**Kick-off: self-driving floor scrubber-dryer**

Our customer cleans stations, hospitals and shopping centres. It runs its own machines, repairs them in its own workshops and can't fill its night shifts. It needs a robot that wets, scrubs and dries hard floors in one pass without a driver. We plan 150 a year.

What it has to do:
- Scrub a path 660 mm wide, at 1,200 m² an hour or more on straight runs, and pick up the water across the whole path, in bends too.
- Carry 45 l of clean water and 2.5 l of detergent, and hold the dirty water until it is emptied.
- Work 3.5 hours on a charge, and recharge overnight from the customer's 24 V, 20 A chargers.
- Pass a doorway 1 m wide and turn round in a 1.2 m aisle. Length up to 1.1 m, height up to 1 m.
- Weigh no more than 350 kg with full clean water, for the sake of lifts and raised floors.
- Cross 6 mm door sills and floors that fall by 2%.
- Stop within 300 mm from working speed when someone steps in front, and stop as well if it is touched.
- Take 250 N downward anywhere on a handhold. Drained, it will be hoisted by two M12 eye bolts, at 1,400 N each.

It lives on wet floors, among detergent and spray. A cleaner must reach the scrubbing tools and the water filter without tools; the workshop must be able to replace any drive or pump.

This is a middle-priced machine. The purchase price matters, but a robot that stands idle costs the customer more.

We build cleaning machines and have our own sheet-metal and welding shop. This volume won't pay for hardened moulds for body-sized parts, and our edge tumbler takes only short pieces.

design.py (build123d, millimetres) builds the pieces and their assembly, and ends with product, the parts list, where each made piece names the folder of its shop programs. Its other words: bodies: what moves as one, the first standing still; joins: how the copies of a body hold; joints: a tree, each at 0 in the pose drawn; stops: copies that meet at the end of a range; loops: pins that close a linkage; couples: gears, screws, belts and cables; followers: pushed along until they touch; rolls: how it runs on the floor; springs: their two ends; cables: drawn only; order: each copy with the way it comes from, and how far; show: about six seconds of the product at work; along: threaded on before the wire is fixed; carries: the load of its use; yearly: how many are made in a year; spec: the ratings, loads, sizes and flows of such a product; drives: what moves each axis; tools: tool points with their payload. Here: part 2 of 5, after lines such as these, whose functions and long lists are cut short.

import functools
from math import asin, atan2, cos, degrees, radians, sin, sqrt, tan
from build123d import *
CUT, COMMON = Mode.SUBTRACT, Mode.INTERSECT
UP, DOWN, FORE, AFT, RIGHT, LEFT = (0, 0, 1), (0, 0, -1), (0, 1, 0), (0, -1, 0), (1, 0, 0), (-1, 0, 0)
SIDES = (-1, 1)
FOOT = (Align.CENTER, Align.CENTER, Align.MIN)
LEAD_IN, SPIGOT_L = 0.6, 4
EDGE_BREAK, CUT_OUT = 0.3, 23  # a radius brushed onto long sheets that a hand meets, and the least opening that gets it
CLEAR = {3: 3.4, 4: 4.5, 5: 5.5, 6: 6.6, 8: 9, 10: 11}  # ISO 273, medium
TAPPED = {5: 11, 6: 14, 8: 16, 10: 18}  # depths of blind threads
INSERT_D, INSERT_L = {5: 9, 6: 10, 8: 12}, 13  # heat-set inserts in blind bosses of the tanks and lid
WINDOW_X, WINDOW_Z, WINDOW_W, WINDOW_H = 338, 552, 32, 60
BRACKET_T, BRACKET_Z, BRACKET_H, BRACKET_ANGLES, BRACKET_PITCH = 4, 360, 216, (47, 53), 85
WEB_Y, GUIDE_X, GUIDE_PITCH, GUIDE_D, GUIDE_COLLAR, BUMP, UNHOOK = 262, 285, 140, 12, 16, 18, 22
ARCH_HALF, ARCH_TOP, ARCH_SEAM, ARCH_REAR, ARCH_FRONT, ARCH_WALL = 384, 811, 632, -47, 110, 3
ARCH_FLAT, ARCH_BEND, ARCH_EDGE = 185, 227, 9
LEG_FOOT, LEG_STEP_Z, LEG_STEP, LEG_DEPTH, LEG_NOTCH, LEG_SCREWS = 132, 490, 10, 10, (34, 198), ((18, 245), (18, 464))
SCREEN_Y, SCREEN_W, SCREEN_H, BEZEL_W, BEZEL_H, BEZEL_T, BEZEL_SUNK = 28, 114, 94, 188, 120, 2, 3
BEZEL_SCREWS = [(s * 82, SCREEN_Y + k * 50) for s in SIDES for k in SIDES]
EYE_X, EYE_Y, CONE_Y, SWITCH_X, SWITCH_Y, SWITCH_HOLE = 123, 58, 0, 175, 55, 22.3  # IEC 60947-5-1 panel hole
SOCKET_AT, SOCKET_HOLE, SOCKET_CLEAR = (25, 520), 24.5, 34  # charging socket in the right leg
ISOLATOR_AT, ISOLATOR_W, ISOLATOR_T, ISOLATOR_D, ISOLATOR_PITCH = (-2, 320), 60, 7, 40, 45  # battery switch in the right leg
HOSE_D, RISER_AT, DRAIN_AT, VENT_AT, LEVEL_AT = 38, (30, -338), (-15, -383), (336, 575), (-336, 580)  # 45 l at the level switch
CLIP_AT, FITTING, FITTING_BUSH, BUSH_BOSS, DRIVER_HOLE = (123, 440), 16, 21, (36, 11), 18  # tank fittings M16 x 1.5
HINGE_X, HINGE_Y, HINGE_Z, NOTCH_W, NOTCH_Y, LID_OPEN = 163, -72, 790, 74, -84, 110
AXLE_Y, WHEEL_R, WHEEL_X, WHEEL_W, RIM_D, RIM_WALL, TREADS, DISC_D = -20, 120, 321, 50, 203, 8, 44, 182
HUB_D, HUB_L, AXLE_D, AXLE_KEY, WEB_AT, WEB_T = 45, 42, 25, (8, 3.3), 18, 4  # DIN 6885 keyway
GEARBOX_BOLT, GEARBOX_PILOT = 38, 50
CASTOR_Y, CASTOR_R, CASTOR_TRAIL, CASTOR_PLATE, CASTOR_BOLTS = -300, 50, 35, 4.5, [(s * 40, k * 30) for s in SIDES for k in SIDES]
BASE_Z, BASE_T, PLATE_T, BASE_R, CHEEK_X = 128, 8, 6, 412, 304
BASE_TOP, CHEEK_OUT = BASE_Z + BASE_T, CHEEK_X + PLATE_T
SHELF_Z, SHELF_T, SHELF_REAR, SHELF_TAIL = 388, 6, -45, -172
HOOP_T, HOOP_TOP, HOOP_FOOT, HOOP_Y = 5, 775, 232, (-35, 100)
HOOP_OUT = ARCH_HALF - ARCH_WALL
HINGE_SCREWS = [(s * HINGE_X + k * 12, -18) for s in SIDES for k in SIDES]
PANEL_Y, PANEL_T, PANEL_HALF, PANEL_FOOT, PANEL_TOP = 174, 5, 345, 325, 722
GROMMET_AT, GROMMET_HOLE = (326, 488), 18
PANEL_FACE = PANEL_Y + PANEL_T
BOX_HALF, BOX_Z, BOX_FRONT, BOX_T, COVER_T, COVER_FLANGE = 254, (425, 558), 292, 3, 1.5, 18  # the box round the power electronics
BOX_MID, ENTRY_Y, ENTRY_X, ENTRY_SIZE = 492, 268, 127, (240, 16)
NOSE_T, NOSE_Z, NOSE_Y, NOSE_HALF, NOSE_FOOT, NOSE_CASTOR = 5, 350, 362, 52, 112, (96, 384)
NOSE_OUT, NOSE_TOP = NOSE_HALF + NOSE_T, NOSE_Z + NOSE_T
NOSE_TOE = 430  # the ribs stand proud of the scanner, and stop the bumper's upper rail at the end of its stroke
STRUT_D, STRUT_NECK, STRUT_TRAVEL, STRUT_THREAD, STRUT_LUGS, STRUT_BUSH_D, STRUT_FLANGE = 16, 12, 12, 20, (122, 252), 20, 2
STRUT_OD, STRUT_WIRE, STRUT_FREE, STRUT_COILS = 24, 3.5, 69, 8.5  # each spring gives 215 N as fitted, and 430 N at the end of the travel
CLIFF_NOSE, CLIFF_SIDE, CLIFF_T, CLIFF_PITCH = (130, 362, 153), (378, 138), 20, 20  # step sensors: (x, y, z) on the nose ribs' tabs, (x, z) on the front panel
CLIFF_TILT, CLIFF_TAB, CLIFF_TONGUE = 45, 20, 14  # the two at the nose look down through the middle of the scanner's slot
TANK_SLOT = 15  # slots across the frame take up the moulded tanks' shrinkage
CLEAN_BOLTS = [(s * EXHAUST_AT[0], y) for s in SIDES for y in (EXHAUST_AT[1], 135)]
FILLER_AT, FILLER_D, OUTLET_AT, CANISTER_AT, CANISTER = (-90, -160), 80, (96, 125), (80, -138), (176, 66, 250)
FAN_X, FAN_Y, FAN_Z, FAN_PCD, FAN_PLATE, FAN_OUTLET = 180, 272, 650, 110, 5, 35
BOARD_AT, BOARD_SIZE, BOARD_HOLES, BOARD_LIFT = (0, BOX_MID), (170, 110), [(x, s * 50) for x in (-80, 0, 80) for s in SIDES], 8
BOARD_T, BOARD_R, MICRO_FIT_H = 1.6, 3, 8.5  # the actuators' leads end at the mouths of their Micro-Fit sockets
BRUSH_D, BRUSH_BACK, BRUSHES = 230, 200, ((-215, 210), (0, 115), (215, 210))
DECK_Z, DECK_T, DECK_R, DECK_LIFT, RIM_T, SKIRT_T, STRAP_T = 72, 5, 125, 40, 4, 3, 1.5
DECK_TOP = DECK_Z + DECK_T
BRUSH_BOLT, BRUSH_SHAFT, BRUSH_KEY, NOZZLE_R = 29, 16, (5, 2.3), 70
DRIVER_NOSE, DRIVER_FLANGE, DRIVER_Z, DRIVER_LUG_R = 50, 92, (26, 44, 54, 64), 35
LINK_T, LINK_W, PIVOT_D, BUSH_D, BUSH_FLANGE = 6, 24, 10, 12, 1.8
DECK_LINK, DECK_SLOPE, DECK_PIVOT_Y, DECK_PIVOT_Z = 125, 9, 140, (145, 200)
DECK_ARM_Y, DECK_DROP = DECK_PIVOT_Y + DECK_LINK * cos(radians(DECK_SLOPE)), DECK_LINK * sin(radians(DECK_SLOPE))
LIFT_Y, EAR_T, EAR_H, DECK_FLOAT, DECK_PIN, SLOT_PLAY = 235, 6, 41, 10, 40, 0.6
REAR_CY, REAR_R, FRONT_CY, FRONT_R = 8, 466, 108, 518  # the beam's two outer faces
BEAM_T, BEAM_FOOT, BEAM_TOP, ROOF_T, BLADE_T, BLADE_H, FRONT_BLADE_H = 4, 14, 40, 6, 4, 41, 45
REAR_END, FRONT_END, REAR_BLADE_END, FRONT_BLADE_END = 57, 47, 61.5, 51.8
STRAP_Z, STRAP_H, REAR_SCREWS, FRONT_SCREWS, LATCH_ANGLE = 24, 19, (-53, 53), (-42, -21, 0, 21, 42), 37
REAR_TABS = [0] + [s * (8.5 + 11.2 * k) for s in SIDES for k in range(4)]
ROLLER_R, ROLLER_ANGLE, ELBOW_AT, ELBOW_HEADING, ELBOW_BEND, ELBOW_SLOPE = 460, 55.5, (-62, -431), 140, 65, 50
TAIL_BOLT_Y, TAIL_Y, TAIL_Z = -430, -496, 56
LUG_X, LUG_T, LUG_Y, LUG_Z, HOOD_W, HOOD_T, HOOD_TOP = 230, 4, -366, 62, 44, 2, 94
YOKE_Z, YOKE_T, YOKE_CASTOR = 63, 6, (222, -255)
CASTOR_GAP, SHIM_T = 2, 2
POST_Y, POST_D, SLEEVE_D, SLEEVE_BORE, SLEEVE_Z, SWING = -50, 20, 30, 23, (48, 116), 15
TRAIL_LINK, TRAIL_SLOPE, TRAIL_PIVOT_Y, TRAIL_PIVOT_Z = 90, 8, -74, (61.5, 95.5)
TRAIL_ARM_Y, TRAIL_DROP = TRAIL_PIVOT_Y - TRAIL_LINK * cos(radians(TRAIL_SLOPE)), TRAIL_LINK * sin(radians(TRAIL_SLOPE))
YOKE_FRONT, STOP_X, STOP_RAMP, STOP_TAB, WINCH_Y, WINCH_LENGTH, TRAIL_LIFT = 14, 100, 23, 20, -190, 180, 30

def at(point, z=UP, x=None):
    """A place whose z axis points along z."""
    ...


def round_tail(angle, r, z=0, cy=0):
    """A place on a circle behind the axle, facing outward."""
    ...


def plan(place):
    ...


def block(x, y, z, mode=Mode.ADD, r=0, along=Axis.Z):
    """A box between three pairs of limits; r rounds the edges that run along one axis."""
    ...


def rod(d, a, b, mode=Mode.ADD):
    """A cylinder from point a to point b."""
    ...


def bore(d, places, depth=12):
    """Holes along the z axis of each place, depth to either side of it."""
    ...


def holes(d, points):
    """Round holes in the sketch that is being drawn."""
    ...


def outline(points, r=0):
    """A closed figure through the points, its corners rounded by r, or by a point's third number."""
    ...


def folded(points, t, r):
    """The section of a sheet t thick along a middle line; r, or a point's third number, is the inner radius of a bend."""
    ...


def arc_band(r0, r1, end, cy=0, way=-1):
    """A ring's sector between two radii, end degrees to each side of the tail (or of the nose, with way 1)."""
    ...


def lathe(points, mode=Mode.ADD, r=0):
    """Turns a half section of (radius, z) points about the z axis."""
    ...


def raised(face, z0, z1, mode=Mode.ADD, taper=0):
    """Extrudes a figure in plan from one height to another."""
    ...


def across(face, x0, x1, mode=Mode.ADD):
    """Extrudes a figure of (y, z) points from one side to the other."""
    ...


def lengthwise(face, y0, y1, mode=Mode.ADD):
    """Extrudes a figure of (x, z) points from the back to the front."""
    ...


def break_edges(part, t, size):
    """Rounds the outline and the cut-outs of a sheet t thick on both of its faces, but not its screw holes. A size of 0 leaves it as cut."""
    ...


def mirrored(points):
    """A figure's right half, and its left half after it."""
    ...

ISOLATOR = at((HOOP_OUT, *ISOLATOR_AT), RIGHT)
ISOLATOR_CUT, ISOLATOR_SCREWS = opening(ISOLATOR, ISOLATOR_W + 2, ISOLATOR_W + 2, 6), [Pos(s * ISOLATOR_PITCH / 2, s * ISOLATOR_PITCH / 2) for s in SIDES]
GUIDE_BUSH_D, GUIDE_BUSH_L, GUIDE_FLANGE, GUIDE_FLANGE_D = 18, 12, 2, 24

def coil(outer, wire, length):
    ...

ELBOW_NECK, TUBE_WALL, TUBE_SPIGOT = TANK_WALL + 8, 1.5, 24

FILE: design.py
def make_shelf():
    """Bridges the batteries, and carries the clean tank, the canister and the squeegee's actuator."""
    half = HOOP_OUT - HOOP_T
    with BuildPart() as shelf:
        with BuildSketch():
            add(outline(mirrored([(PANEL_HALF, PANEL_Y), (half, HOOP_Y[1] + 10), (half, SHELF_REAR), (214, SHELF_REAR, 8), (214, SHELF_TAIL, 15), (30, SHELF_TAIL, 10), (30, WINCH_Y - 24, 8)])))
            with Locations(*CLEAN_BOLTS):
                SlotOverall(TANK_SLOT, CLEAR[8], mode=CUT)
            holes(BUSH_BOSS[0] + 4, [(s * OUTLET_AT[0], OUTLET_AT[1]) for s in SIDES])
        extrude(amount=SHELF_T)
    return shelf.part


HOOP_LINE, HOOP_BEND = [(HOOP_OUT - HOOP_T / 2, HOOP_FOOT), (HOOP_OUT - HOOP_T / 2, 622), (340, 735), (250, HOOP_TOP - HOOP_T / 2)], 8
RIB_HALF, RIB_GAP, RIB_T = 325, 9, 20


def make_hoop_rib():
    """Stands on the hoop, so that the robot can hang from its two lifting bosses. It reaches 8 mm past the hoop's front edge,
    which keeps it clear of the screen's posts and of the pockets in the arch."""
    bend, top = ARCH_BEND - RIB_GAP, ARCH_TOP - RIB_GAP
    with BuildPart() as rib:
        with BuildSketch(Plane.XZ):
            add(outline(mirrored([(ARCH_FLAT + bend, 500), (ARCH_FLAT + bend, top, bend)])))
            add(outline(mirrored([(RIB_HALF, 700), (RIB_HALF, 900)])), mode=COMMON)
            add(outline(mirrored(HOOP_LINE), HOOP_BEND + HOOP_T / 2), mode=CUT)
            add(folded(mirrored(HOOP_LINE), HOOP_T, HOOP_BEND), mode=CUT)
        extrude(amount=RIB_T)
    return rib.part


def make_hoop():
    x, z = HOOP_LINE[0][0], HOOP_LINE[-1][1]
    with BuildPart() as hoop:
        lengthwise(folded(mirrored(HOOP_LINE), HOOP_T, HOOP_BEND), *HOOP_Y)
        bore(40, [(s * SWITCH_X, SWITCH_Y, z) for s in SIDES])
        bore(16.3, [(s * EYE_X, EYE_Y, z) for s in SIDES])
        bore(8.3, [(x0, y, z) for x0, y in BEZEL_SCREWS])
        bore(5, [(x0, y, z) for x0, y in HINGE_SCREWS] + [at((s * x, y, h), RIGHT) for s in SIDES for y, h in LEG_SCREWS])
        bore(SOCKET_HOLE, [at((x, *SOCKET_AT), RIGHT)])
        bore(ISOLATOR_D + 1, [ISOLATOR])
        bore(5, [ISOLATOR * p for p in ISOLATOR_SCREWS])
        block((-40, 40), (10, 60), (z - 5, z + 5), CUT, 10)  # screen cable
        rod(2 * WHEEL_R + 4, (-400, AXLE_Y, WHEEL_R), (400, AXLE_Y, WHEEL_R), CUT)  # the wheels slide past
    return hoop.part


# Units on the front panel: x, z, and their screws as seen from the front
COCK_AT = (OUTLET_AT[0], 258)
UNITS = {
    "Navigation unit": [(-165, 635, [(s * 93, k * 40) for s in SIDES for k in SIDES])],
    "Safety relay": [(-28, 640, [(0, -53), (0, 53)])],
    "Converter": [(35, 640, [(0, -58), (0, 58)])],
    "Shell socket": [(s * 282, 690, [(0, -20), (0, 20)]) for s in SIDES],
    "Traction controller": [(-168, BOX_MID, [(-73, 0), (73, 0)])],
    "Main contactor": [(118, BOX_MID, [(0, -33), (0, 33)])],
    "Power relay": [(175, BOX_MID, [(-22, 0), (22, 0)])],
    "Fuse block": [(228, BOX_MID, [(0, -53), (0, 53)])],
    "Brush controller": [(0, 392, [(-43, -16), (43, -16)])],
    "Water pump": [(-196, 375, [(0, -38), (0, 38)])],
    "Water valve": [(-90, 378, [(0, -28), (0, 28)])],
    "Strainer": [(98, 372, [(-32, 0), (32, 0)])],
    "Water cock": [(*COCK_AT, [(-22, 0), (22, 0)])],
    "Dosing pump": [(200, 368, [(-38, 0), (38, 0)])],
    "Bumper switch": [(s * 322, BRACKET_Z, [(0, -23), (0, 23)]) for s in SIDES],
    "Side sensor": [(s * (WINDOW_X - 4), WINDOW_Z - 8, [(0, -28), (0, 28)]) for s in SIDES],
}
UNIT_SCREWS = [(x - u, z + v) for copies in UNITS.values() for x, z, screws in copies for u, v in screws]
BOARD_POSTS = [(BOARD_AT[0] - u, BOARD_AT[1] + v) for u, v in BOARD_HOLES]
GUIDES = [(s * GUIDE_X, BRACKET_Z + k * GUIDE_PITCH / 2 + UNHOOK) for s in SIDES for k in SIDES]
COVER_SCREWS = [(s * (BOX_HALF + COVER_FLANGE - 7), BOX_MID) for s in SIDES]


def make_front_panel():
    """Its two legs hold a step sensor ahead and outboard of each drive wheel."""
    (x, z), (cock_x, cock_z) = CLIFF_SIDE, COCK_AT
    leg = [(331, 262, 6), (331, z - 18, 6), (x + 18, z - 18, 6), (x + 18, z + 18, 6), (355, z + 36, 10), (PANEL_HALF, 300)]
    with BuildPart() as panel:
        with BuildSketch(Plane.XZ):
            add(outline(mirrored([(266, PANEL_FOOT, 10), (266, 262, 6), *leg, (PANEL_HALF, 586, 6), (305, 586, 10), (305, PANEL_TOP, 20)])))
            add(outline([(cock_x - 30, PANEL_FOOT), (cock_x - 30, cock_z - 22, 6), (cock_x + 30, cock_z - 22, 6), (cock_x + 30, PANEL_FOOT)]))
            with Locations([(s * (NOSE_HALF + NOSE_T / 2), PANEL_FOOT) for s in SIDES]):
                Rectangle(NOSE_T + 0.3, 2 * (NOSE_TOP - PANEL_FOOT), mode=CUT)
            holes(5, UNIT_SCREWS + COVER_SCREWS + [(s * x + k * CLIFF_PITCH / 2, z) for s in SIDES for k in SIDES])
            holes(3, BOARD_POSTS)
            holes(14, [COCK_AT])
            holes(CLEAR[8], GUIDES)
            holes(GROMMET_HOLE, [(s * GROMMET_AT[0], GROMMET_AT[1]) for s in SIDES])
        extrude(amount=-PANEL_T)
    return panel.part


def make_box_plate():
    """Roof and floor of the box that keeps spray off the power electronics; each slot takes a cable entry."""
    with BuildPart() as plate:
        with BuildSketch():
            add(outline(mirrored([(BOX_HALF, PANEL_FACE), (BOX_HALF, BOX_FRONT, 3)])))
            with Locations([(s * ENTRY_X, ENTRY_Y) for s in SIDES]):
                SlotOverall(*ENTRY_SIZE, mode=CUT)
        extrude(amount=BOX_T)
    return plate.part


def make_box_cover():
    x, foot = BOX_HALF + COVER_T / 2 + 0.3, PANEL_FACE + COVER_T / 2
    with BuildPart() as cover:
        raised(folded(mirrored([(BOX_HALF + COVER_FLANGE, foot), (x, foot), (x, BOX_FRONT + COVER_T / 2 + 0.3)]), COVER_T, COVER_T), *BOX_Z)
        bore(CLEAR[5], [at((x0, foot, z), FORE) for x0, z in COVER_SCREWS], 3)
    return cover.part


SCANNER_Z = 138
SCANNER_SCREWS = [(s * 20, SCANNER_Z) for s in SIDES]


def make_nose_beam():
    """Ties the two nose ribs into a channel, carries the deck's actuator, and holds the scanner behind the slot."""
    y, top = NOSE_Y + NOSE_T / 2, NOSE_Z + NOSE_T / 2
    with BuildPart() as beam:
        across(folded([(PANEL_FACE, top), (y, top), (y, NOSE_FOOT)], NOSE_T, 1.5 * NOSE_T), -NOSE_HALF, NOSE_HALF)
        bore(CLEAR[5], [at((x, NOSE_Y, z), FORE) for x, z in SCANNER_SCREWS])
    return beam.part


def make_nose_rib():
    """Rises from the base plate to the shelf, passes the front panel, and reaches over the deck to a castor's strut; its toe guards the scanner."""
    with BuildPart() as rib:
        with BuildSketch(Plane.YZ):
            add(outline([(45, BASE_Z), (85, BASE_Z, 6), (85, PANEL_FOOT, 30), (345, PANEL_FOOT, 20), (345, NOSE_FOOT, 5), (NOSE_TOE, NOSE_FOOT, 5), (NOSE_TOE, 270, 20),
                         (NOSE_CASTOR[1], NOSE_TOP, 15), (PANEL_Y, NOSE_TOP), (PANEL_Y, SHELF_Z), (45, SHELF_Z)]))
            with Locations(Pos(*CLIFF_NOSE[1:]) * Rot(0, 0, -CLIFF_TILT) * Pos(0, -NOSE_T / 2)):
                Rectangle(CLIFF_TONGUE + 0.3, NOSE_T + 0.3, mode=CUT)
        extrude(amount=NOSE_T / 2, both=True)
    return rib.part


def make_sensor_tab():
    """Holds a step sensor outboard of a strut, with its lenses side by side; the slot in the nose rib sets its tilt."""
    root, end = NOSE_OUT - CLIFF_NOSE[0], CLIFF_PITCH
    with BuildPart() as tab:
        with BuildSketch():
            add(outline(mirrored_z([(root - SPIGOT_L, CLIFF_TONGUE / 2, 1), (root, CLIFF_TONGUE / 2), (root, CLIFF_TAB / 2), (end, CLIFF_TAB / 2, 4)])))
            holes(5, [(k * CLIFF_PITCH / 2, 0) for k in SIDES])
        extrude(amount=-NOSE_T)
    return tab.part


def make_strut_lug():
    """Two are welded to each nose rib, and reamed in line for the strut's bushes."""
    with BuildPart() as lug:
        with BuildSketch():
            add(outline([(NOSE_OUT - NOSE_CASTOR[0], -16), (18, -16, 14), (18, 16, 14), (NOSE_OUT - NOSE_CASTOR[0], 16)]))
            Circle(STRUT_BUSH_D / 2, mode=CUT)
        extrude(amount=BASE_T)
    return lug.part


STRUT_FOOT, STRUT_STEP, STRUT_TOP = YOKE_Z, STRUT_LUGS[1] - STRUT_FLANGE - STRUT_TRAVEL, STRUT_LUGS[1] + BASE_T
STRUT_SPRING_L = STRUT_LUGS[0] - STRUT_FLANGE - STRUT_FOOT


def make_nose_strut():
    """Lets a nose castor ride up 14 mm on a sill or a ramp. Its spring catches the nose when the robot stops from full speed."""
    with BuildPart() as strut:
        lathe([(0, STRUT_FOOT), (STRUT_D / 2, STRUT_FOOT), (STRUT_D / 2, STRUT_STEP - LEAD_IN), (STRUT_D / 2 - LEAD_IN, STRUT_STEP), (STRUT_NECK / 2, STRUT_STEP),
               (STRUT_NECK / 2, STRUT_TOP - LEAD_IN), (STRUT_NECK / 2 - LEAD_IN, STRUT_TOP), (0, STRUT_TOP)])
        rod(8, (0, 0, STRUT_FOOT), (0, 0, STRUT_FOOT + STRUT_THREAD), CUT)
        rod(6, (0, 0, STRUT_TOP - TAPPED[6]), (0, 0, STRUT_TOP), CUT)
    return strut.part


def make_strut_spring():
    return coil(STRUT_OD, STRUT_WIRE, STRUT_SPRING_L)


def make_actuator_ear():
    with BuildPart() as ear:
        with BuildSketch(Plane.YZ):
            add(outline([(-22, 0), (22, 0), (11, EAR_H - 12), (11, EAR_H + 11, 10), (-11, EAR_H + 11, 10), (-11, EAR_H - 12)]))
            holes(PIVOT_D + 0.1, [(0, EAR_H)])
        extrude(amount=EAR_T / 2, both=True)
    return ear.part


FAN_SCREWS = [(FAN_PCD / 2 * cos(radians(a)), FAN_PCD / 2 * sin(radians(a))) for a in (0, 120, 240)]


def make_fan_bracket():
    root = PANEL_FACE - FAN_Y
    with BuildPart() as bracket:
        with BuildSketch(Plane.YZ):
            add(outline([(root, -70), (72, -70, 60), (72, 70, 60), (root, 70)]))
            holes(HOSE_D + 6, [(0, 0)])
            holes(CLEAR[5], FAN_SCREWS)
        extrude(amount=FAN_PLATE)
    return bracket.part


FAN_D, SILENCER_T, SILENCER_L = 145, 15, 70


def make_fan_silencer():
    """A foam jacket round the fan, open where its outlet leaves."""
    with BuildPart() as foam:
        raised(arc_band(FAN_D / 2, FAN_D / 2 + SILENCER_T, 158), 0, SILENCER_L)
    return foam.part


BOSS_H = 26


def make_lifting_boss():
    """Takes an M12 eye bolt (ISO 3266) through the hole in the arch."""
    with BuildPart() as boss:
        lathe([(0, -SPIGOT_L), (7.5, -SPIGOT_L), (8, 0.5 - SPIGOT_L), (8, 0), (12, 0), (12, BOSS_H), (0, BOSS_H)])
        Hole(6)
    return boss.part


SCREEN_POST_H = ARCH_TOP - BEZEL_SUNK - ARCH_WALL - HOOP_TOP


def make_screen_post():
    with BuildPart() as post:
        lathe([(0, -SPIGOT_L), (3.5, -SPIGOT_L), (4, 0.5 - SPIGOT_L), (4, 0), (6, 0), (6, SCREEN_POST_H), (0, SCREEN_POST_H)])
        rod(5, (0, 0, SCREEN_POST_H - TAPPED[5]), (0, 0, SCREEN_POST_H), CUT)
    return post.part


def make_swing_stop():
    """Hangs in the way of the yoke's front edge and ends the squeegee's swing. As the yoke rises, the ramp leads it back to
    within 4 degrees of the middle, clear of the drain."""
    low, high = YOKE_Z + YOKE_T + 1, YOKE_Z + YOKE_T + TRAIL_LIFT
    tab = [(STOP_TAB / 2, BASE_Z), (STOP_TAB / 2, BASE_TOP - 2), (-STOP_TAB / 2, BASE_TOP - 2), (-STOP_TAB / 2, BASE_Z)]
    with BuildPart() as stop:
        with BuildSketch(Plane.YZ):
            add(outline([(0, YOKE_Z - 5, 2), (14, YOKE_Z - 5, 2), (25, BASE_Z), *tab, (-STOP_RAMP, BASE_Z), (-STOP_RAMP, high), (0, low)]))
        extrude(amount=BASE_T / 2, both=True)
    return stop.part


def make_output_board():
    with BuildPart() as board:
        with BuildSketch():
            RectangleRounded(*BOARD_SIZE, BOARD_R)
            holes(3.2, BOARD_HOLES)
        extrude(amount=BOARD_T)
    return board.part


# ---------------------------------------------------------------- Drive wheel; z runs outward from its inner face


def make_tyre():
    """Bonded to the rim; cross grooves clear the water."""
    with BuildPart() as tyre:
        lathe([(RIM_D / 2, 0), (WHEEL_R, 0, 4), (WHEEL_R, WHEEL_W, 4), (RIM_D / 2, WHEEL_W)])
        with BuildSketch():
            with PolarLocations(WHEEL_R, TREADS, 180 / TREADS):
                RectangleRounded(10, 5, 1.5)
        extrude(amount=WHEEL_W, mode=CUT)
    return tyre.part


def make_wheel_rim():
    with BuildPart() as rim:
        with BuildSketch():
            Circle(RIM_D / 2)
            Circle(RIM_D / 2 - RIM_WALL, mode=CUT)
        extrude(amount=WHEEL_W)
    return rim.part


HUB_SEAT = 41


def make_wheel_web():
    with BuildPart() as web:
        with BuildSketch():
            Circle(RIM_D / 2 - RIM_WALL - 0.1)
            Circle(HUB_SEAT / 2 + 0.1, mode=CUT)
            with PolarLocations(62, 5):
                Circle(18, mode=CUT)
        extrude(amount=WEB_T)
    return web.part


def keyway(d, key, z0, z1):
    """A bore with its DIN 6885 keyway toward +x, and a lead-in at each end."""
    lathe([(0, z0), (d / 2 + LEAD_IN, z0), (d / 2, z0 + LEAD_IN), (d / 2, z1 - LEAD_IN), (d / 2 + LEAD_IN, z1), (0, z1)], CUT)
    block((0, d / 2 + key[1]), (-key[0] / 2, key[0] / 2), (z0, z1), CUT)


def make_wheel_hub():
    with BuildPart() as hub:
        lathe([(0, 0), (HUB_D / 2 - 1, 0), (HUB_D / 2, 1), (HUB_D / 2, WEB_AT), (HUB_SEAT / 2, WEB_AT), (HUB_SEAT / 2, HUB_L - 1), (HUB_SEAT / 2 - 1, HUB_L), (0, HUB_L)])
        keyway(AXLE_D, AXLE_KEY, 0, HUB_L)
    return hub.part


DISC_T = 4


def make_wheel_disc():
    """Closes the wheel, and holds it on its shaft."""
    with BuildPart() as disc:
        with BuildSketch():
            Circle(DISC_D / 2)
            Circle(CLEAR[8] / 2, mode=CUT)
        extrude(amount=DISC_T)
    return disc.part


# ---------------------------------------------------------------- Brush deck, stainless steel

BRUSH_SCREWS = [(x + s * BRUSH_BOLT, y + k * BRUSH_BOLT) for x, y in BRUSHES for s in SIDES for k in SIDES]
NOZZLES = [(x, y + NOZZLE_R) if x else (NOZZLE_R, y) for x, y in BRUSHES]
DECK_SWEEP = atan2(BRUSHES[2][1] - BRUSHES[1][1], BRUSHES[2][0])
SKIRT_Z = 60


def make_deck_plate(edge_break=EDGE_BREAK):
    with BuildPart() as plate:
        with BuildSketch():
            add(outline(BRUSHES))
            offset(amount=DECK_R)
            holes(30.2, BRUSHES)
            holes(CLEAR[6], BRUSH_SCREWS)
            holes(5, NOZZLES)
        extrude(amount=DECK_T)
        break_edges(plate.part, DECK_T, edge_break)
    return plate.part


def skirt_end(r, along):
    """A place on the straight that runs back from the right brush, r from its centre."""
    s, c = sin(DECK_SWEEP), cos(DECK_SWEEP)
    return BRUSHES[2][0] + r * s - along * c, BRUSHES[2][1] - r * c - along * s


def skirt_screws(r):
    (x, y), s, c = BRUSHES[2], sin(DECK_SWEEP), cos(DECK_SWEEP)
    right = [((150, y + r), (0, 1)), ((x + r, y), (1, 0)), (skirt_end(r, 35), (s, -c))]
    return [at((k * p[0], p[1], SKIRT_Z), (k * n[0], n[1], 0)) for k in SIDES for p, n in right]


def round_the_deck(r, t, z0, z1, hole):
    """A strip of inner radius r round the side brushes, open at the back so that the water reaches the squeegee."""
    (x, y), middle = BRUSHES[2], r + t / 2
    raised(folded(mirrored([skirt_end(middle, 55), (x + middle / tan(DECK_SWEEP / 2), y + middle)]), t, r), z0, z1)
    bore(hole, skirt_screws(r))


def make_deck_rim():
    with BuildPart() as rim:
        round_the_deck(DECK_R - RIM_T, RIM_T, SKIRT_Z - 12, DECK_Z, 4)
    return rim.part


def make_skirt():
    with BuildPart() as skirt:
        round_the_deck(DECK_R, SKIRT_T, 3, SKIRT_Z + 10, CLEAR[4])
    return skirt.part


def make_skirt_strap(edge_break=EDGE_BREAK):
    with BuildPart() as strap:
        round_the_deck(DECK_R + SKIRT_T, STRAP_T, SKIRT_Z - 9, SKIRT_Z + 9, CLEAR[4])
        break_edges(strap.part, STRAP_T, edge_break)
    return strap.part


def make_deck_arm():
    low, high = (z - DECK_DROP - DECK_TOP for z in DECK_PIVOT_Z)
    with BuildPart() as arm:
        with BuildSketch(Plane.YZ):
            add(outline([(-55, 0), (22, 0), (15, high + 15, 12), (-15, high + 15, 12)]))
            holes(8, [(0, low), (0, high)])
        extrude(amount=PLATE_T / 2, both=True)
    return arm.part


def make_deck_ear():
    """The actuator's pin lifts at the top of the slot. At work it stands half way down, and the deck rides on its brushes."""
    with BuildPart() as ear:
        with BuildSketch(Plane.YZ):
            add(outline(mirrored([(22, 0), (12, 15), (12, EAR_H + 12, 11)])))
            with Locations((0, EAR_H - DECK_FLOAT - SLOT_PLAY / 4)):
                SlotOverall(2 * DECK_FLOAT + PIVOT_D + SLOT_PLAY / 2, PIVOT_D + SLOT_PLAY, rotation=90, mode=CUT)
        extrude(amount=EAR_T / 2, both=True)
    return ear.part


def link(length):
    with BuildPart() as bar:
        with BuildSketch():
            with Locations((length / 2, 0)):
                SlotCenterToCenter(length, LINK_W)
            holes(BUSH_D, [(0, 0), (length, 0)])
        extrude(amount=LINK_T / 2, both=True)
    return bar.part


def make_deck_link():
    return link(DECK_LINK)


DRIVER_LUGS = [(DRIVER_LUG_R * cos(radians(a)), DRIVER_LUG_R * sin(radians(a))) for a in (60, 180, 300)]
DRIVER_GROOVE, DRIVER_BOSS, LUG_HOLE = (30, 33, 1), 40, 10.5


def make_brush_driver():
    """The brush's three lugs enter the flange, and its spring fingers snap into the groove."""
    (foot, seat, neck, top), (low, high, deep), r = DRIVER_Z, DRIVER_GROOVE, DRIVER_NOSE / 2
    with BuildPart() as driver:
        lathe([(0, foot), (r - 1.5, foot), (r, foot + 2.5), (r, low), (r - deep, low), (r - deep, high), (r, high), (r, seat), (DRIVER_FLANGE / 2, seat), (DRIVER_FLANGE / 2, neck), (DRIVER_BOSS / 2, neck), (DRIVER_BOSS / 2, top), (0, top)])
        keyway(BRUSH_SHAFT, BRUSH_KEY, foot, top)
        bore(LUG_HOLE, [(x, y, seat) for x, y in DRIVER_LUGS])
    return driver.part


# ---------------------------------------------------------------- Squeegee and its linkage

POST_FOOT, POST_COLLAR = SLEEVE_Z[0] - 2.2, SLEEVE_Z[1] + 2


def make_swivel_post():
    with BuildPart() as post:
        lathe([(0, POST_FOOT), (POST_D / 2 - 1, POST_FOOT), (POST_D / 2, POST_FOOT + 1), (POST_D / 2, POST_COLLAR), (16, POST_COLLAR), (16, BASE_Z), (0, BASE_Z)])
        rod(8, (0, 0, POST_FOOT), (0, 0, POST_FOOT + TAPPED[8]), CUT)
        rod(10, (0, 0, BASE_Z - TAPPED[10]), (0, 0, BASE_Z), CUT)
    return post.part


def make_swivel_sleeve():
    with BuildPart() as sleeve:
        lathe([(SLEEVE_BORE / 2, SLEEVE_Z[0]), (SLEEVE_D / 2, SLEEVE_Z[0]), (SLEEVE_D / 2, SLEEVE_Z[1]), (SLEEVE_BORE / 2, SLEEVE_Z[1])])
        chamfer([e for e in sleeve.edges().filter_by(GeomType.CIRCLE) if e.radius < SLEEVE_D / 2], LEAD_IN)
    return sleeve.part


TRAIL_MID, TRAIL_HALF = sum(TRAIL_PIVOT_Z) / 2, (TRAIL_PIVOT_Z[1] - TRAIL_PIVOT_Z[0]) / 2


def make_link_plate():
    """One pair is welded to the sleeve, and one slots onto the yoke."""
    with BuildPart() as plate:
        with BuildSketch(Plane.YZ):
            with Locations((13, 0)):
                RectangleRounded(54, 2 * TRAIL_HALF + 26, 5)
            with Locations((YOKE_FRONT + 20, 0)):
                Rectangle(40, YOKE_T + 0.2, mode=CUT)
            holes(8, [(0, -TRAIL_HALF), (0, TRAIL_HALF)])
        extrude(amount=PLATE_T / 2, both=True)
    return plate.part


def make_trail_link():
    return link(TRAIL_LINK)


HOOD_X, HOOD_Y = LUG_X - HOOD_W / 2, (-345, -288)


def make_yoke(edge_break=EDGE_BREAK):
    """Reaches round the rear castor to the beam's two lugs."""
    front, outer, inner = TRAIL_ARM_Y - YOKE_FRONT, LUG_X - HOOD_T - 0.1, LUG_X - HOOD_W + HOOD_T + 0.1
    with BuildPart() as yoke:
        with BuildSketch():
            add(outline(mirrored([(120, front, 20), (242, -234, 10), (242, -280, 6), (outer, -280), (outer, HOOD_Y[0] + 8), (inner, HOOD_Y[0] + 8), (inner, -280, 15), (110, -207, 30)])))
            holes(8.5, [(s * YOKE_CASTOR[0], YOKE_CASTOR[1]) for s in SIDES])
            holes(6, [(0, WINCH_Y)])
        extrude(amount=YOKE_T)
        break_edges(yoke.part, YOKE_T, edge_break)
    return yoke.part


def make_hood():
    """Its slots are open to the rear: with two nuts slackened, the beam tilts to set its pitch, or slides out."""
    x, top = (HOOD_W - HOOD_T) / 2, HOOD_TOP - HOOD_T / 2
    with BuildPart() as hood:
        lengthwise(folded(mirrored([(x, 40), (x, top)]), HOOD_T, HOOD_W / 2 - HOOD_T), -400, HOOD_Y[1])
        across(outline([(-280, 54), (-280, 100), (HOOD_Y[0], 100), (HOOD_Y[0], LUG_Z + 9), (LUG_Y - 12, LUG_Z + 9, 4), (LUG_Y - 12, 51, 4), (HOOD_Y[0], 51)]), -30, 30, COMMON)
        with BuildSketch(Plane.YZ):
            with Locations((LUG_Y - 10, LUG_Z)):
                SlotCenterToCenter(20, CLEAR[6])
        extrude(amount=30, both=True, mode=CUT)
    return hood.part


def make_beam_lug():
    with BuildPart() as lug:
        with BuildSketch(Plane.YZ):
            add(outline([(-26, 0), (6, 0), (11, LUG_Z - BEAM_TOP + 11, 9), (-24, LUG_Z - BEAM_TOP + 6, 10)]))
            holes(CLEAR[6], [(0, LUG_Z - BEAM_TOP)])
        extrude(amount=LUG_T / 2, both=True)
    return lug.part


ROLLERS = [plan(round_tail(s * ROLLER_ANGLE, ROLLER_R, 0, REAR_CY)) for s in SIDES]
on_rear = lambda angle, out, z=STRAP_Z: round_tail(angle, REAR_R + out, z, REAR_CY)
on_front = lambda angle, out, z=STRAP_Z: round_tail(angle, FRONT_R - out, z, FRONT_CY) * Rot(180, 0, 0)


def make_beam_roof():
    with BuildPart() as roof:
        with BuildSketch():
            add(arc_band(380, REAR_R, REAR_END, REAR_CY))
            with Locations((0, FRONT_CY)):
                Circle(FRONT_R, mode=CUT)
            holes(HOSE_D - 5, [ELBOW_AT])
            holes(5, ROLLERS)
            holes(6, [(0, TAIL_BOLT_Y)])
        extrude(amount=ROOF_T)
    return roof.part


def windows(places, w, h):
    with BuildSketch(*[Plane(p) for p in places]) as slots:
        Rectangle(w, h)
    extrude(slots.sketch, 8, both=True, mode=CUT)


def make_rear_wall():
    with BuildPart() as wall:
        raised(arc_band(REAR_R - BEAM_T, REAR_R, REAR_END, REAR_CY), BEAM_FOOT, BEAM_TOP - ROOF_T)
        with Locations(*[on_rear(a, 0) for a in REAR_TABS]):
            Box(TAB_SIZE[0] + 0.2, TAB_SIZE[1] + 0.2, 12, mode=CUT)
        bore(4, [on_rear(a, 0) for a in (*REAR_SCREWS, LATCH_ANGLE)], 6)
    return wall.part


def make_front_wall():
    with BuildPart() as wall:
        raised(arc_band(FRONT_R, FRONT_R + BEAM_T, FRONT_END, FRONT_CY), BEAM_FOOT, BEAM_TOP - ROOF_T)
        bore(4, [on_front(a, 0) for a in FRONT_SCREWS])
    return wall.part


TAB_SIZE = (12, 4, 12)


def make_blade_tab():
    """The rear blade and its strap hang on these."""
    with BuildPart() as tab:
        with BuildSketch(Plane.XZ):
            RectangleRounded(TAB_SIZE[0], TAB_SIZE[2], 1)
        extrude(amount=TAB_SIZE[1] / 2, both=True)
    return tab.part


def make_rear_blade():
    with BuildPart() as blade:
        raised(arc_band(REAR_R, REAR_R + BLADE_T, REAR_BLADE_END, REAR_CY), 0, BLADE_H)
        with Locations(*[on_rear(a, 0) for a in REAR_TABS]):
            Box(22, TAB_SIZE[1] + 0.5, 12, mode=CUT)
        bore(CLEAR[4], [on_rear(a, 0) for a in (*REAR_SCREWS, LATCH_ANGLE)])
    return blade.part


def make_front_blade():
    with BuildPart() as blade:
        raised(arc_band(FRONT_R - BLADE_T, FRONT_R, FRONT_BLADE_END, FRONT_CY), 0, FRONT_BLADE_H)
        with Locations(*[on_front(a, 0, 0) for a in range(-44, 45, 8)]):  # let the water in
            Box(6, 16, 12, mode=CUT)
        bore(CLEAR[4], [on_front(a, 0) for a in FRONT_SCREWS])
    return blade.part


def make_rear_strap(edge_break=EDGE_BREAK):
    with BuildPart() as strap:
        raised(arc_band(REAR_R + BLADE_T, REAR_R + BLADE_T + STRAP_T, REAR_END + 1, REAR_CY), STRAP_Z - STRAP_H / 2, STRAP_Z + STRAP_H / 2)
        with Locations(*[on_rear(a, BLADE_T) for a in REAR_TABS]):
            Box(22, 7, 12, mode=CUT)
        bore(CLEAR[4], [on_rear(a, 0) for a in (*REAR_SCREWS, LATCH_ANGLE)])
        break_edges(strap.part, STRAP_T, edge_break)
    return strap.part


def make_front_strap():
    with BuildPart() as strap:
        raised(arc_band(FRONT_R - BLADE_T - STRAP_T, FRONT_R - BLADE_T, FRONT_END, FRONT_CY), STRAP_Z - STRAP_H / 2, STRAP_Z + STRAP_H / 2)
        bore(CLEAR[4], [on_front(a, 0) for a in FRONT_SCREWS])
    return strap.part


ELBOW_LEAD = 20
ELBOW_RUN, ELBOW_RISE = ELBOW_BEND * sin(radians(ELBOW_SLOPE)), ELBOW_BEND * (1 - cos(radians(ELBOW_SLOPE)))
ELBOW_START = (-ELBOW_LEAD * cos(radians(ELBOW_SLOPE)), -ELBOW_LEAD * sin(radians(ELBOW_SLOPE)))
RIVET_D = 4
HOSE_RIVET = Pos(ELBOW_RUN + TUBE_SPIGOT / 2, 0, ELBOW_RISE) * Rot(-45, 0, 0) * Pos(0, 0, HOSE_D / 2)

def make_suction_elbow():
    """Rises from the roof at a slant, and ends level toward +x; the 35 mm hose is pushed into it and riveted."""
    with BuildPart() as elbow:
        with BuildLine(Plane.XZ) as path:
            lead = Line(ELBOW_START, (0, 0))
            TangentArc((0, 0), (ELBOW_RUN, ELBOW_RISE), tangent=(-ELBOW_START[0], -ELBOW_START[1]))
            Line((ELBOW_RUN, ELBOW_RISE), (ELBOW_RUN + TUBE_SPIGOT, ELBOW_RISE))
        with BuildSketch(Plane(origin=(ELBOW_RUN + TUBE_SPIGOT, 0, ELBOW_RISE), z_dir=RIGHT)):
            Circle(HOSE_D / 2)
            Circle(HOSE_D / 2 - TUBE_WALL, mode=CUT)
        sweep(path=path.wire())
        split(bisect_by=Plane.XY)
        bore(RIVET_D + 0.1, [HOSE_RIVET], 4)
    return elbow.part


TAIL_T = 3


def make_tail_bracket():
    low, high = BEAM_TOP + TAIL_T / 2, TAIL_Z + TAIL_T / 2
    with BuildPart() as bracket:
        across(folded([(-405, low), (-447, low), (-447, high), (-520, high)], TAIL_T, 3), -20, 20)
        raised(outline(mirrored([(20, TAIL_BOLT_Y + 13, 4), (20, TAIL_Y - 18, 18)])), 30, 70, COMMON)
        bore(CLEAR[6], [(0, TAIL_BOLT_Y, low)], 4)
        bore(8.5, [(0, TAIL_Y, high)])
    return bracket.part


# ---------------------------------------------------------------- Standard parts

HEADS = {  # diameter or width across flats, height
    "ISO4762": {5: (8.5, 5), 6: (10, 6), 8: (13, 8), 10: (16, 10)},
    "ISO7380": {4: (7.6, 2.2), 5: (9.5, 2.75), 6: (10.5, 3.3), 8: (14, 4.4)},
    "ISO7045": {3: (5.6, 2.4), 5: (9.5, 3.7)},
    "ISO4017": {6: (10, 4), 8: (13, 5.3)},
}
KEYS = {3: 2, 4: 2.5, 5: 3, 6: 4, 8: 5, 10: 8}


def hexagon(flats, z0, z1, mode=Mode.ADD):
    raised(outline([(flats / sqrt(3) * cos(radians(a)), flats / sqrt(3) * sin(radians(a))) for a in range(0, 360, 60)]), z0, z1, mode)


def pipe(d, z0, z1, mode=Mode.ADD, x=0, y=0):
    rod(d, (x, y, z0), (x, y, z1), mode)


@functools.cache
def make_screw(name):
    standard, size = name.split(" M")
    d, length = map(int, size.split("x"))
    wide, high = HEADS[standard][d]
    with BuildPart() as screw:
        pipe(d, -length, 0)
        if standard == "ISO4017":
            hexagon(wide, 0, high)
        else:
            shoulder = 0.9 if standard == "ISO4762" else 0.35
            lathe([(0, 0), (wide / 2, 0), (wide / 2, high * shoulder), (wide * (0.45 if shoulder > 0.5 else 0.27), high), (0, high)])
            hexagon(KEYS[d], high * 0.45, high, CUT)
    return screw.part


@functools.cache
def make_lock_nut(d):
    flats, body, high = {6: (10, 5.2, 7), 8: (13, 6.8, 9.2), 10: (16, 8.4, 11.4)}[d]
    with BuildPart() as nut:
        hexagon(flats, 0, body)
        pipe(flats - 1, body, high)
        pipe(d, 0, high, CUT)
    return nut.part


@functools.cache
def make_ring(inner, outer, high):
    with BuildPart() as ring:
        pipe(outer, 0, high)
        pipe(inner, 0, high, CUT)
    return ring.part


@functools.cache
def make_panel_nut(d, high=5, flats=None):
    with BuildPart() as nut:
        hexagon(flats or d + 6, 0, high)
        pipe(d, 0, high, CUT)
    return nut.part


@functools.cache
def make_insert(d):
    """Knurled brass with a closed end, flush with the moulding's face at z = 0."""
    with BuildPart() as insert:
        pipe(INSERT_D[d], -INSERT_L, 0)
        pipe(d, 1.5 - INSERT_L, 0, CUT)
    return insert.part


@functools.cache
def make_skin_screw(d, wall):
    """Its shoulder seats on the steel, so that its head and nylon washer hold the ABS without crushing it."""
    with BuildPart() as screw:
        pipe(d, -wall - 4.5, -wall)
        pipe(d + 1, -wall, 0)
        lathe([(0, 0), (5, 0), (5, 1.2), (2.4, 2.8), (0, 2.8)])
        hexagon(KEYS[d], 1.2, 2.8, CUT)
    return screw.part


def make_hose_rivet():
    with BuildPart() as rivet:
        lathe([(0.9, -6), (RIVET_D / 2 + 0.05, -6), (RIVET_D / 2 + 0.05, 0), (4, 0), (4, 0.5), (1.8, 1.3), (0.9, 1.3)])
    return rivet.part


def make_guide_bush():
    """A grooved buffer bush; it gives, so that the shell can rock onto either switch."""
    r, big, back = GUIDE_D / 2 + 0.05, GUIDE_FLANGE_D / 2, GUIDE_FLANGE + BRACKET_T
    with BuildPart() as bush:
        lathe([(r, 0), (big, 0), (big, GUIDE_FLANGE), (GUIDE_BUSH_D / 2, GUIDE_FLANGE), (GUIDE_BUSH_D / 2, back), (big, back), (big, GUIDE_BUSH_L - 3), (big - 2, GUIDE_BUSH_L), (r, GUIDE_BUSH_L)])
    return bush.part


@functools.cache
def make_bush(inner, outer, length, flange_d, flange):
    """Flanged plain bush; the flange lies from z = 0 up."""
    with BuildPart() as bush:
        pipe(flange_d, 0, flange)
        pipe(outer, 0, length)
        pipe(inner, 0, length, CUT)
    return bush.part


@functools.cache
def make_shoulder_screw(length):
    """ISO 7379, shoulder 10, thread M8; the shoulder seats at z = 0."""
    with BuildPart() as screw:
        pipe(8, -13, 0)
        pipe(PIVOT_D - 0.03, 0, length)
        pipe(16, length, length + 7)
        hexagon(5, length + 3, length + 7, CUT)
    return screw.part


TIE_L = 256


def make_tie_rod():
    with BuildPart() as tie:
        pipe(8, -TIE_L, 0)
    return tie.part


def make_eye_bolt():
    with BuildPart() as eye:
        pipe(6, -8, 0)
        pipe(14, 0, 5)
        with Locations(at((0, 0, 13), RIGHT)):
            Torus(7.5, 2.5)
    return eye.part


def make_wing_screw():
    with BuildPart() as screw:
        pipe(4, -10, 0)
        pipe(8, 0, 4.6)
        across(outline(mirrored([(3, 1), (10.5, 5, 2.5), (8.5, 12, 2.5), (1.5, 4.5)])), -1, 1)
    return screw.part


def make_standoff():
    with BuildPart() as post:
        pipe(3, -4, 0)
        hexagon(5.5, 0, BOARD_LIFT)
        pipe(3, 1.5, BOARD_LIFT, CUT)
    return post.part



AXLE_SHOULDER, MOTOR_AT, BRAKE_AT, BRAKE_R = WHEEL_X - CHEEK_X, 42, 210, 38
LEVER_HOLES = [((s * BRAKE_R, BRAKE_AT, -MOTOR_AT), (s * (BRAKE_R - 12), BRAKE_AT, -MOTOR_AT)) for s in SIDES]


def make_traction_gearmotor():
    """Bevel gearbox with the motor, brake and encoder above it; its flange lies at z = 0, and y is up."""
    with BuildPart() as unit:
        block((-50, 50), (-52, 55), (-84, 0), r=12)
        pipe(GEARBOX_PILOT, 0, 5)
        for d, y0, y1 in ((80, 55, 195), (2 * BRAKE_R, 195, 225), (56, 225, 245)):  # motor, brake, encoder
            rod(d, (0, y0, -MOTOR_AT), (0, y1, -MOTOR_AT))
        for ends in LEVER_HOLES:
            rod(6, *ends, CUT)
        block((-12, 12), (225, 245), (-84, -60))  # plugs
        pipe(30.06, -60, 5, CUT)
        for s in SIDES:
            for k in SIDES:
                pipe(8, -14, 0, CUT, s * GEARBOX_BOLT, k * GEARBOX_BOLT)
    return unit.part


def make_brake_lever():
    """Pushed down, it latches the brake open, so that the robot can be rolled with a flat battery."""
    with BuildPart() as lever:
        lathe([(0, -9), (3, -9), (3, 0), (5, 0), (5, 22), (9, 24), (9, 38, 6), (0, 38)])
    return lever.part


def keyed_shaft(d, key, journal, start, shoulder, end, tap):
    with BuildPart() as shaft:
        pipe(journal, start, shoulder)
        lathe([(0, shoulder), (d / 2 - 0.01, shoulder), (d / 2 - 0.01, end - 1), (d / 2 - 1, end), (0, end)])
        block((0, d / 2 + key[1] - 0.3), (-key[0] / 2 + 0.01, key[0] / 2 - 0.01), (shoulder + 3, end - 3))
        pipe(tap, end - 18, end, CUT)
    return shaft.part


AXLE_END = AXLE_SHOULDER + HUB_L - 1


def make_traction_shaft():
    return keyed_shaft(AXLE_D, AXLE_KEY, 30, -60, AXLE_SHOULDER, AXLE_END, 8)


def make_brush_gearmotor():
    """Its flange lies at z = 0, and the shaft leaves toward +z."""
    with BuildPart() as unit:
        block((-41, 41), (-41, 41), (-62, 0), r=12)
        pipe(30, 0, 3)
        lathe([(0, -62), (39, -62), (39, -180, 8), (0, -180)])
        block((-14, 14), (-48, -30), (-170, -145))  # plug
        pipe(20.06, -45, 3, CUT)
        for s in SIDES:
            for k in SIDES:
                pipe(6, -12, 0, CUT, s * BRUSH_BOLT, k * BRUSH_BOLT)
    return unit.part


BRUSH_END = DECK_TOP - DRIVER_Z[0] - 1


def make_brush_shaft():
    return keyed_shaft(BRUSH_SHAFT, BRUSH_KEY, 20, -45, DECK_TOP - DRIVER_Z[3], BRUSH_END, 6)


def make_brush():
    """A 230 mm disc brush on a 200 mm back; its fingers have a ramp each way, so that it pulls off by hand.

    With the shell off and the deck up, it slides out under the skirt, between a nose castor and a drive wheel."""
    seat, (low, high, _), r = DRIVER_Z[1], DRIVER_GROOVE, DRIVER_NOSE / 2
    with BuildPart() as brush:
        lathe([(r + 0.2, seat), (r + 0.2, high - 0.2), (r - 0.5, high - 1.6), (r - 0.5, low + 0.55), (r + 0.2, low - 0.15), (r + 0.2, 28), (r + 1.8, 28), (r + 1.8, seat - 3), (r + 5, seat - 3), (r + 5, 28),
               (62, 28), (58, 0), (BRUSH_D / 2, 0), (BRUSH_BACK / 2 - 3, 28), (BRUSH_BACK / 2, 28), (BRUSH_BACK / 2, seat + 4), (NOZZLE_R + 14, seat + 4), (NOZZLE_R + 10, seat)])
        with Locations((0, 0, 27)), PolarLocations(r, 6):  # slits between the spring fingers
            Box(5, 12, seat - 30, align=FOOT, mode=CUT)
        with PolarLocations(NOZZLE_R, 6):  # water holes
            Cylinder(6, 60, align=FOOT, mode=CUT)
        for x, y in DRIVER_LUGS:
            pipe(10.2, seat, seat + 9, x=x, y=y)
    return brush.part


CLEVIS_W = 24


def clevis(way):
    """A slotted end whose pin lies along x through the origin."""
    block((-CLEVIS_W / 2, CLEVIS_W / 2), (-10, 10), (-11 * way, 18 * way), r=5)
    block((-EAR_T / 2 - 0.15, EAR_T / 2 + 0.15), (-12, 12), (-12 * way, 14 * way), CUT)
    rod(PIVOT_D + 0.02, (-15, 0, 0), (15, 0, 0), CUT)


def make_actuator_case():
    with BuildPart() as case:
        block((-19, 19), (-19, 58), (-46, -18), r=14)
        pipe(30, -128, -46)
        pipe(36, -120, -46, y=39)
        clevis(-1)
        pipe(20.1, -128, -32, CUT)
    return case.part


def make_actuator_rod():
    with BuildPart() as ram:
        pipe(20, 18, 116)
        clevis(1)
    return ram.part


FAN_HUB, FAN_SPOUT = Vector(0, 0, -36), Vector(sin(radians(FAN_OUTLET)), -cos(radians(FAN_OUTLET)), 0) * 105


def make_suction_fan():
    """Two-stage bypass fan; its inlet points to +z, and its wet air leaves by a spout."""
    with BuildPart() as fan:
        lathe([(0, 0), (FAN_D / 2, 0, 5), (FAN_D / 2, -72, 5), (48, -72), (48, -128, 8), (0, -128)])
        pipe(HOSE_D, 0, 32)
        rod(HOSE_D, FAN_HUB, FAN_HUB + FAN_SPOUT)
        pipe(HOSE_D - 4, -56, 32, CUT)
        rod(HOSE_D - 6, FAN_HUB, FAN_HUB + FAN_SPOUT, CUT)
        for x, y in FAN_SCREWS:
            pipe(5, -10, 0, CUT, x, y)
    return fan.part


# ---------------------------------------------------------------- Bought castors and rollers
# A castor stands on z = 0 with its swivel on the z axis, and trails toward -y. Wheel radius, width, trail, height, head diameter:
CASTORS = {"Rear": (CASTOR_R, 32, CASTOR_TRAIL, BASE_Z, 62), "Support": (21, 24, 17, YOKE_Z - SHIM_T - CASTOR_GAP, 36), "Tail": (16, 14, 12, TAIL_Z - SHIM_T - CASTOR_GAP, 30)}
STEMS = {"Support": 20, "Tail": 16}


def make_castor_top(kind):
    *_, high, head = CASTORS[kind]
    with BuildPart() as top:
        pipe(head - 6, high - 7, high)
        pipe(head / 3, high - 16, high - 7)
        pipe(head / 2, high - 18, high - 16)
        if kind == "Rear":
            block((-52, 52), (-42, 42), (high - CASTOR_PLATE, high), r=8)
            bore(CLEAR[8], [(x, y, high) for x, y in CASTOR_BOLTS], CASTOR_PLATE)
        else:
            pipe(8, high, high + STEMS[kind])
    return top.part


def make_castor_fork(kind):
    r, wide, trail, high, head = CASTORS[kind]
    leg, pin = wide / 2 + 1, r / 4
    with BuildPart() as fork:
        lathe([(head / 6 + 0.03, high - 16), (head / 2, high - 16), (head / 2, high - 7, 3), (head / 6 + 0.03, high - 7)])
        for s in SIDES:
            cheek = outline([(head * 0.28, high - 12), (-head * 0.3, high - 12), (-trail - r * 0.45, r * 1.1, pin), (-trail - r * 0.3, r * 0.6, pin), (-trail + r * 0.4, r * 0.6, pin)])
            across(cheek, *sorted((s * leg, s * (leg + 2.5))))
            rod(pin * 2, (s * (leg + 2.5), -trail, r), (s * (leg + 7), -trail, r))
        rod(pin * 1.2, (-leg, -trail, r), (leg, -trail, r))
        if kind == "Rear":  # foot guard
            for s in SIDES:
                block((s * (leg + 2.5), s * (leg + 5)), (-trail - 38, -trail + 42), (r * 0.6, r * 0.6 + 14))
    return fork.part


def make_castor_wheel(kind):
    r, wide, *_ = CASTORS[kind]
    with BuildPart() as wheel:
        pin, half = r * 0.15 + 0.03, wide / 2
        lathe(mirrored_z([(pin, half + 0.9), (r * 0.3, half + 0.9), (r * 0.3, half - 2), (r * 0.65, half - 2), (r * 0.7, half), (r, half, min(r / 5, 3 if kind == "Support" else 9))]))
    return wheel.part


def mirrored_z(points):
    return points + [(p[0], -p[1], *p[2:]) for p in points[::-1]]


ROLLER_H = 24


def make_roller_sleeve():
    with BuildPart() as sleeve:
        lathe([(2.6, 0), (5.5, 0), (5.5, 4), (4, 4), (4, ROLLER_H - 2), (6, ROLLER_H - 2), (6, ROLLER_H + 1), (2.6, ROLLER_H + 1)])
    return sleeve.part


def make_roller_core():
    with BuildPart() as core:
        lathe([(4.05, 4.2), (15, 4.2), (15, ROLLER_H - 2.2), (4.05, ROLLER_H - 2.2)])
        with Locations((0, 0, ROLLER_H - 2)), PolarLocations(11, 8):
            Cylinder(2.6, 10, mode=CUT)
    return core.part


def make_roller_tyre():
    with BuildPart() as tyre:
        lathe([(15, 3), (27, 3, 9.5), (27, ROLLER_H - 1, 9.5), (15, ROLLER_H - 1)])
    return tyre.part


# ---------------------------------------------------------------- Bought controls and sensors

LENS_THREAD = 56


def make_beacon_base():
    with BuildPart() as base:
        lathe([(0, -16), (10, -16), (10, 0), (37, 0), (35, 27, 2), (0, 27)])
        pipe(8, -16, 12, CUT)
        pipe(LENS_THREAD, 19, 27, CUT)
    return base.part


def make_beacon_lens():
    with BuildPart() as lens:
        lathe([(0, 27), (32, 27), (30, 48, 9), (12, 52), (0, 52)])
        pipe(LENS_THREAD, 21, 27)
        with Locations((0, 0, 28)), PolarLocations(32.2, 24):  # flutes
            Cylinder(1.2, 14, align=FOOT, mode=CUT)
    return lens.part


def make_stop_switch():
    with BuildPart() as switch:
        pipe(22, -48, 0)
        lathe([(0, 0), (12, 0), (13.5, 4), (13.5, 13), (0, 13)])
    return switch.part


def make_stop_button():
    with BuildPart() as button:
        lathe([(0, 13), (13, 13), (13, 22, 2), (0, 23)])
    return button.part


def make_key_switch():
    with BuildPart() as switch:
        pipe(22, -44, 0)
        lathe([(0, 0), (12, 0), (12, 2), (10, 2), (9, 15, 2), (0, 15)])
        pipe(11, 15, 16)
        block((-3.5, 3.5), (-0.8, 0.8), (8, 16), CUT)
    return switch.part


def make_screen():
    with BuildPart() as screen:
        block((-SCREEN_W / 2 + 0.2, SCREEN_W / 2 - 0.2), (-SCREEN_H / 2 + 0.2, SCREEN_H / 2 - 0.2), (0, BEZEL_T), r=5)
        block((-66, 66), (-52, 52), (-24, 0), r=5)
    return screen.part


def make_sonar():
    with BuildPart() as sonar:
        lathe([(0, -30), (12, -30), (12, 0), (16, 0), (15, 2), (8, 2), (8, 0), (0, 0)])
    return sonar.part


def make_charging_socket():
    with BuildPart() as socket:
        pipe(24, -20, 0)
        pipe(32, 0, 4)
        pipe(18, -12, 4, CUT)
        for s in SIDES:
            pipe(4, -12, 0, x=s * 4.5)
    return socket.part


def make_scanner():
    """Hangs head down on the face z = 0; y is up, and the beam leaves in the middle of the slot."""
    with BuildPart() as scanner:
        block((-30, 30), (-26, 24), (0, 60), r=5, along=Axis.Y)
        rod(54, (0, -26, 30), (0, -62, 30))
        for s in SIDES:
            pipe(5, 0, 10, CUT, s * 20)
    return scanner.part


def make_floor_sensor():
    """It looks toward -y."""
    with BuildPart() as sensor:
        block((-17, 17), (-16, 16), (0, CLIFF_T))
        for s in SIDES:
            pipe(CLEAR[5], 0, CLIFF_T, CUT, s * CLIFF_PITCH / 2)
            rod(9, (s * 8, -16, CLIFF_T / 2), (s * 8, -18, CLIFF_T / 2))
    return sensor.part


def make_isolator():
    """Its key lies sunk in the front plate."""
    with BuildPart() as switch:
        block((-ISOLATOR_W / 2, ISOLATOR_W / 2), (-ISOLATOR_W / 2, ISOLATOR_W / 2), (0, ISOLATOR_T), r=5)
        pipe(ISOLATOR_D, -30, 0)
        pipe(34, -5, ISOLATOR_T, CUT)
        block((-3, 3), (-15, 15), (-5, ISOLATOR_T), r=2)
        for s in SIDES:
            pipe(8, -42, -30, y=s * 10)
        bore(CLEAR[5], ISOLATOR_SCREWS)
    return switch.part


CLIP_EYE = 13


def make_lead_clip():
    """Holds a lead inside the shell."""
    with BuildPart() as clip:
        pipe(10, 0, 7)
        block((-3, 3), (-7, 7), (6, CLIP_EYE + 7), r=3, along=Axis.X)
        rod(8, (-5, 0, CLIP_EYE), (5, 0, CLIP_EYE), CUT)
        pipe(4, 0, 6, CUT)
    return clip.part


def make_hinge_leaf():
    """The friction hinge's fixed half, about the x axis."""
    drop = HOOP_TOP - HINGE_Z
    with BuildPart() as leaf:
        block((-22, 22), (24, 66), (drop, drop + 3))
        across(outline([(0, 0), (11 * cos(radians(20)), 11 * sin(radians(20))), (11, drop + 3), (26, drop + 3), (26, drop), (3, drop)]), -15, 15)
        rod(14, (-15, 0, 0), (15, 0, 0))
        rod(6, (-33, 0, 0), (33, 0, 0))
        bore(CLEAR[5], [(x - HINGE_X, y - HINGE_Y, drop) for x, y in HINGE_SCREWS[2:]], 4)
    return leaf.part
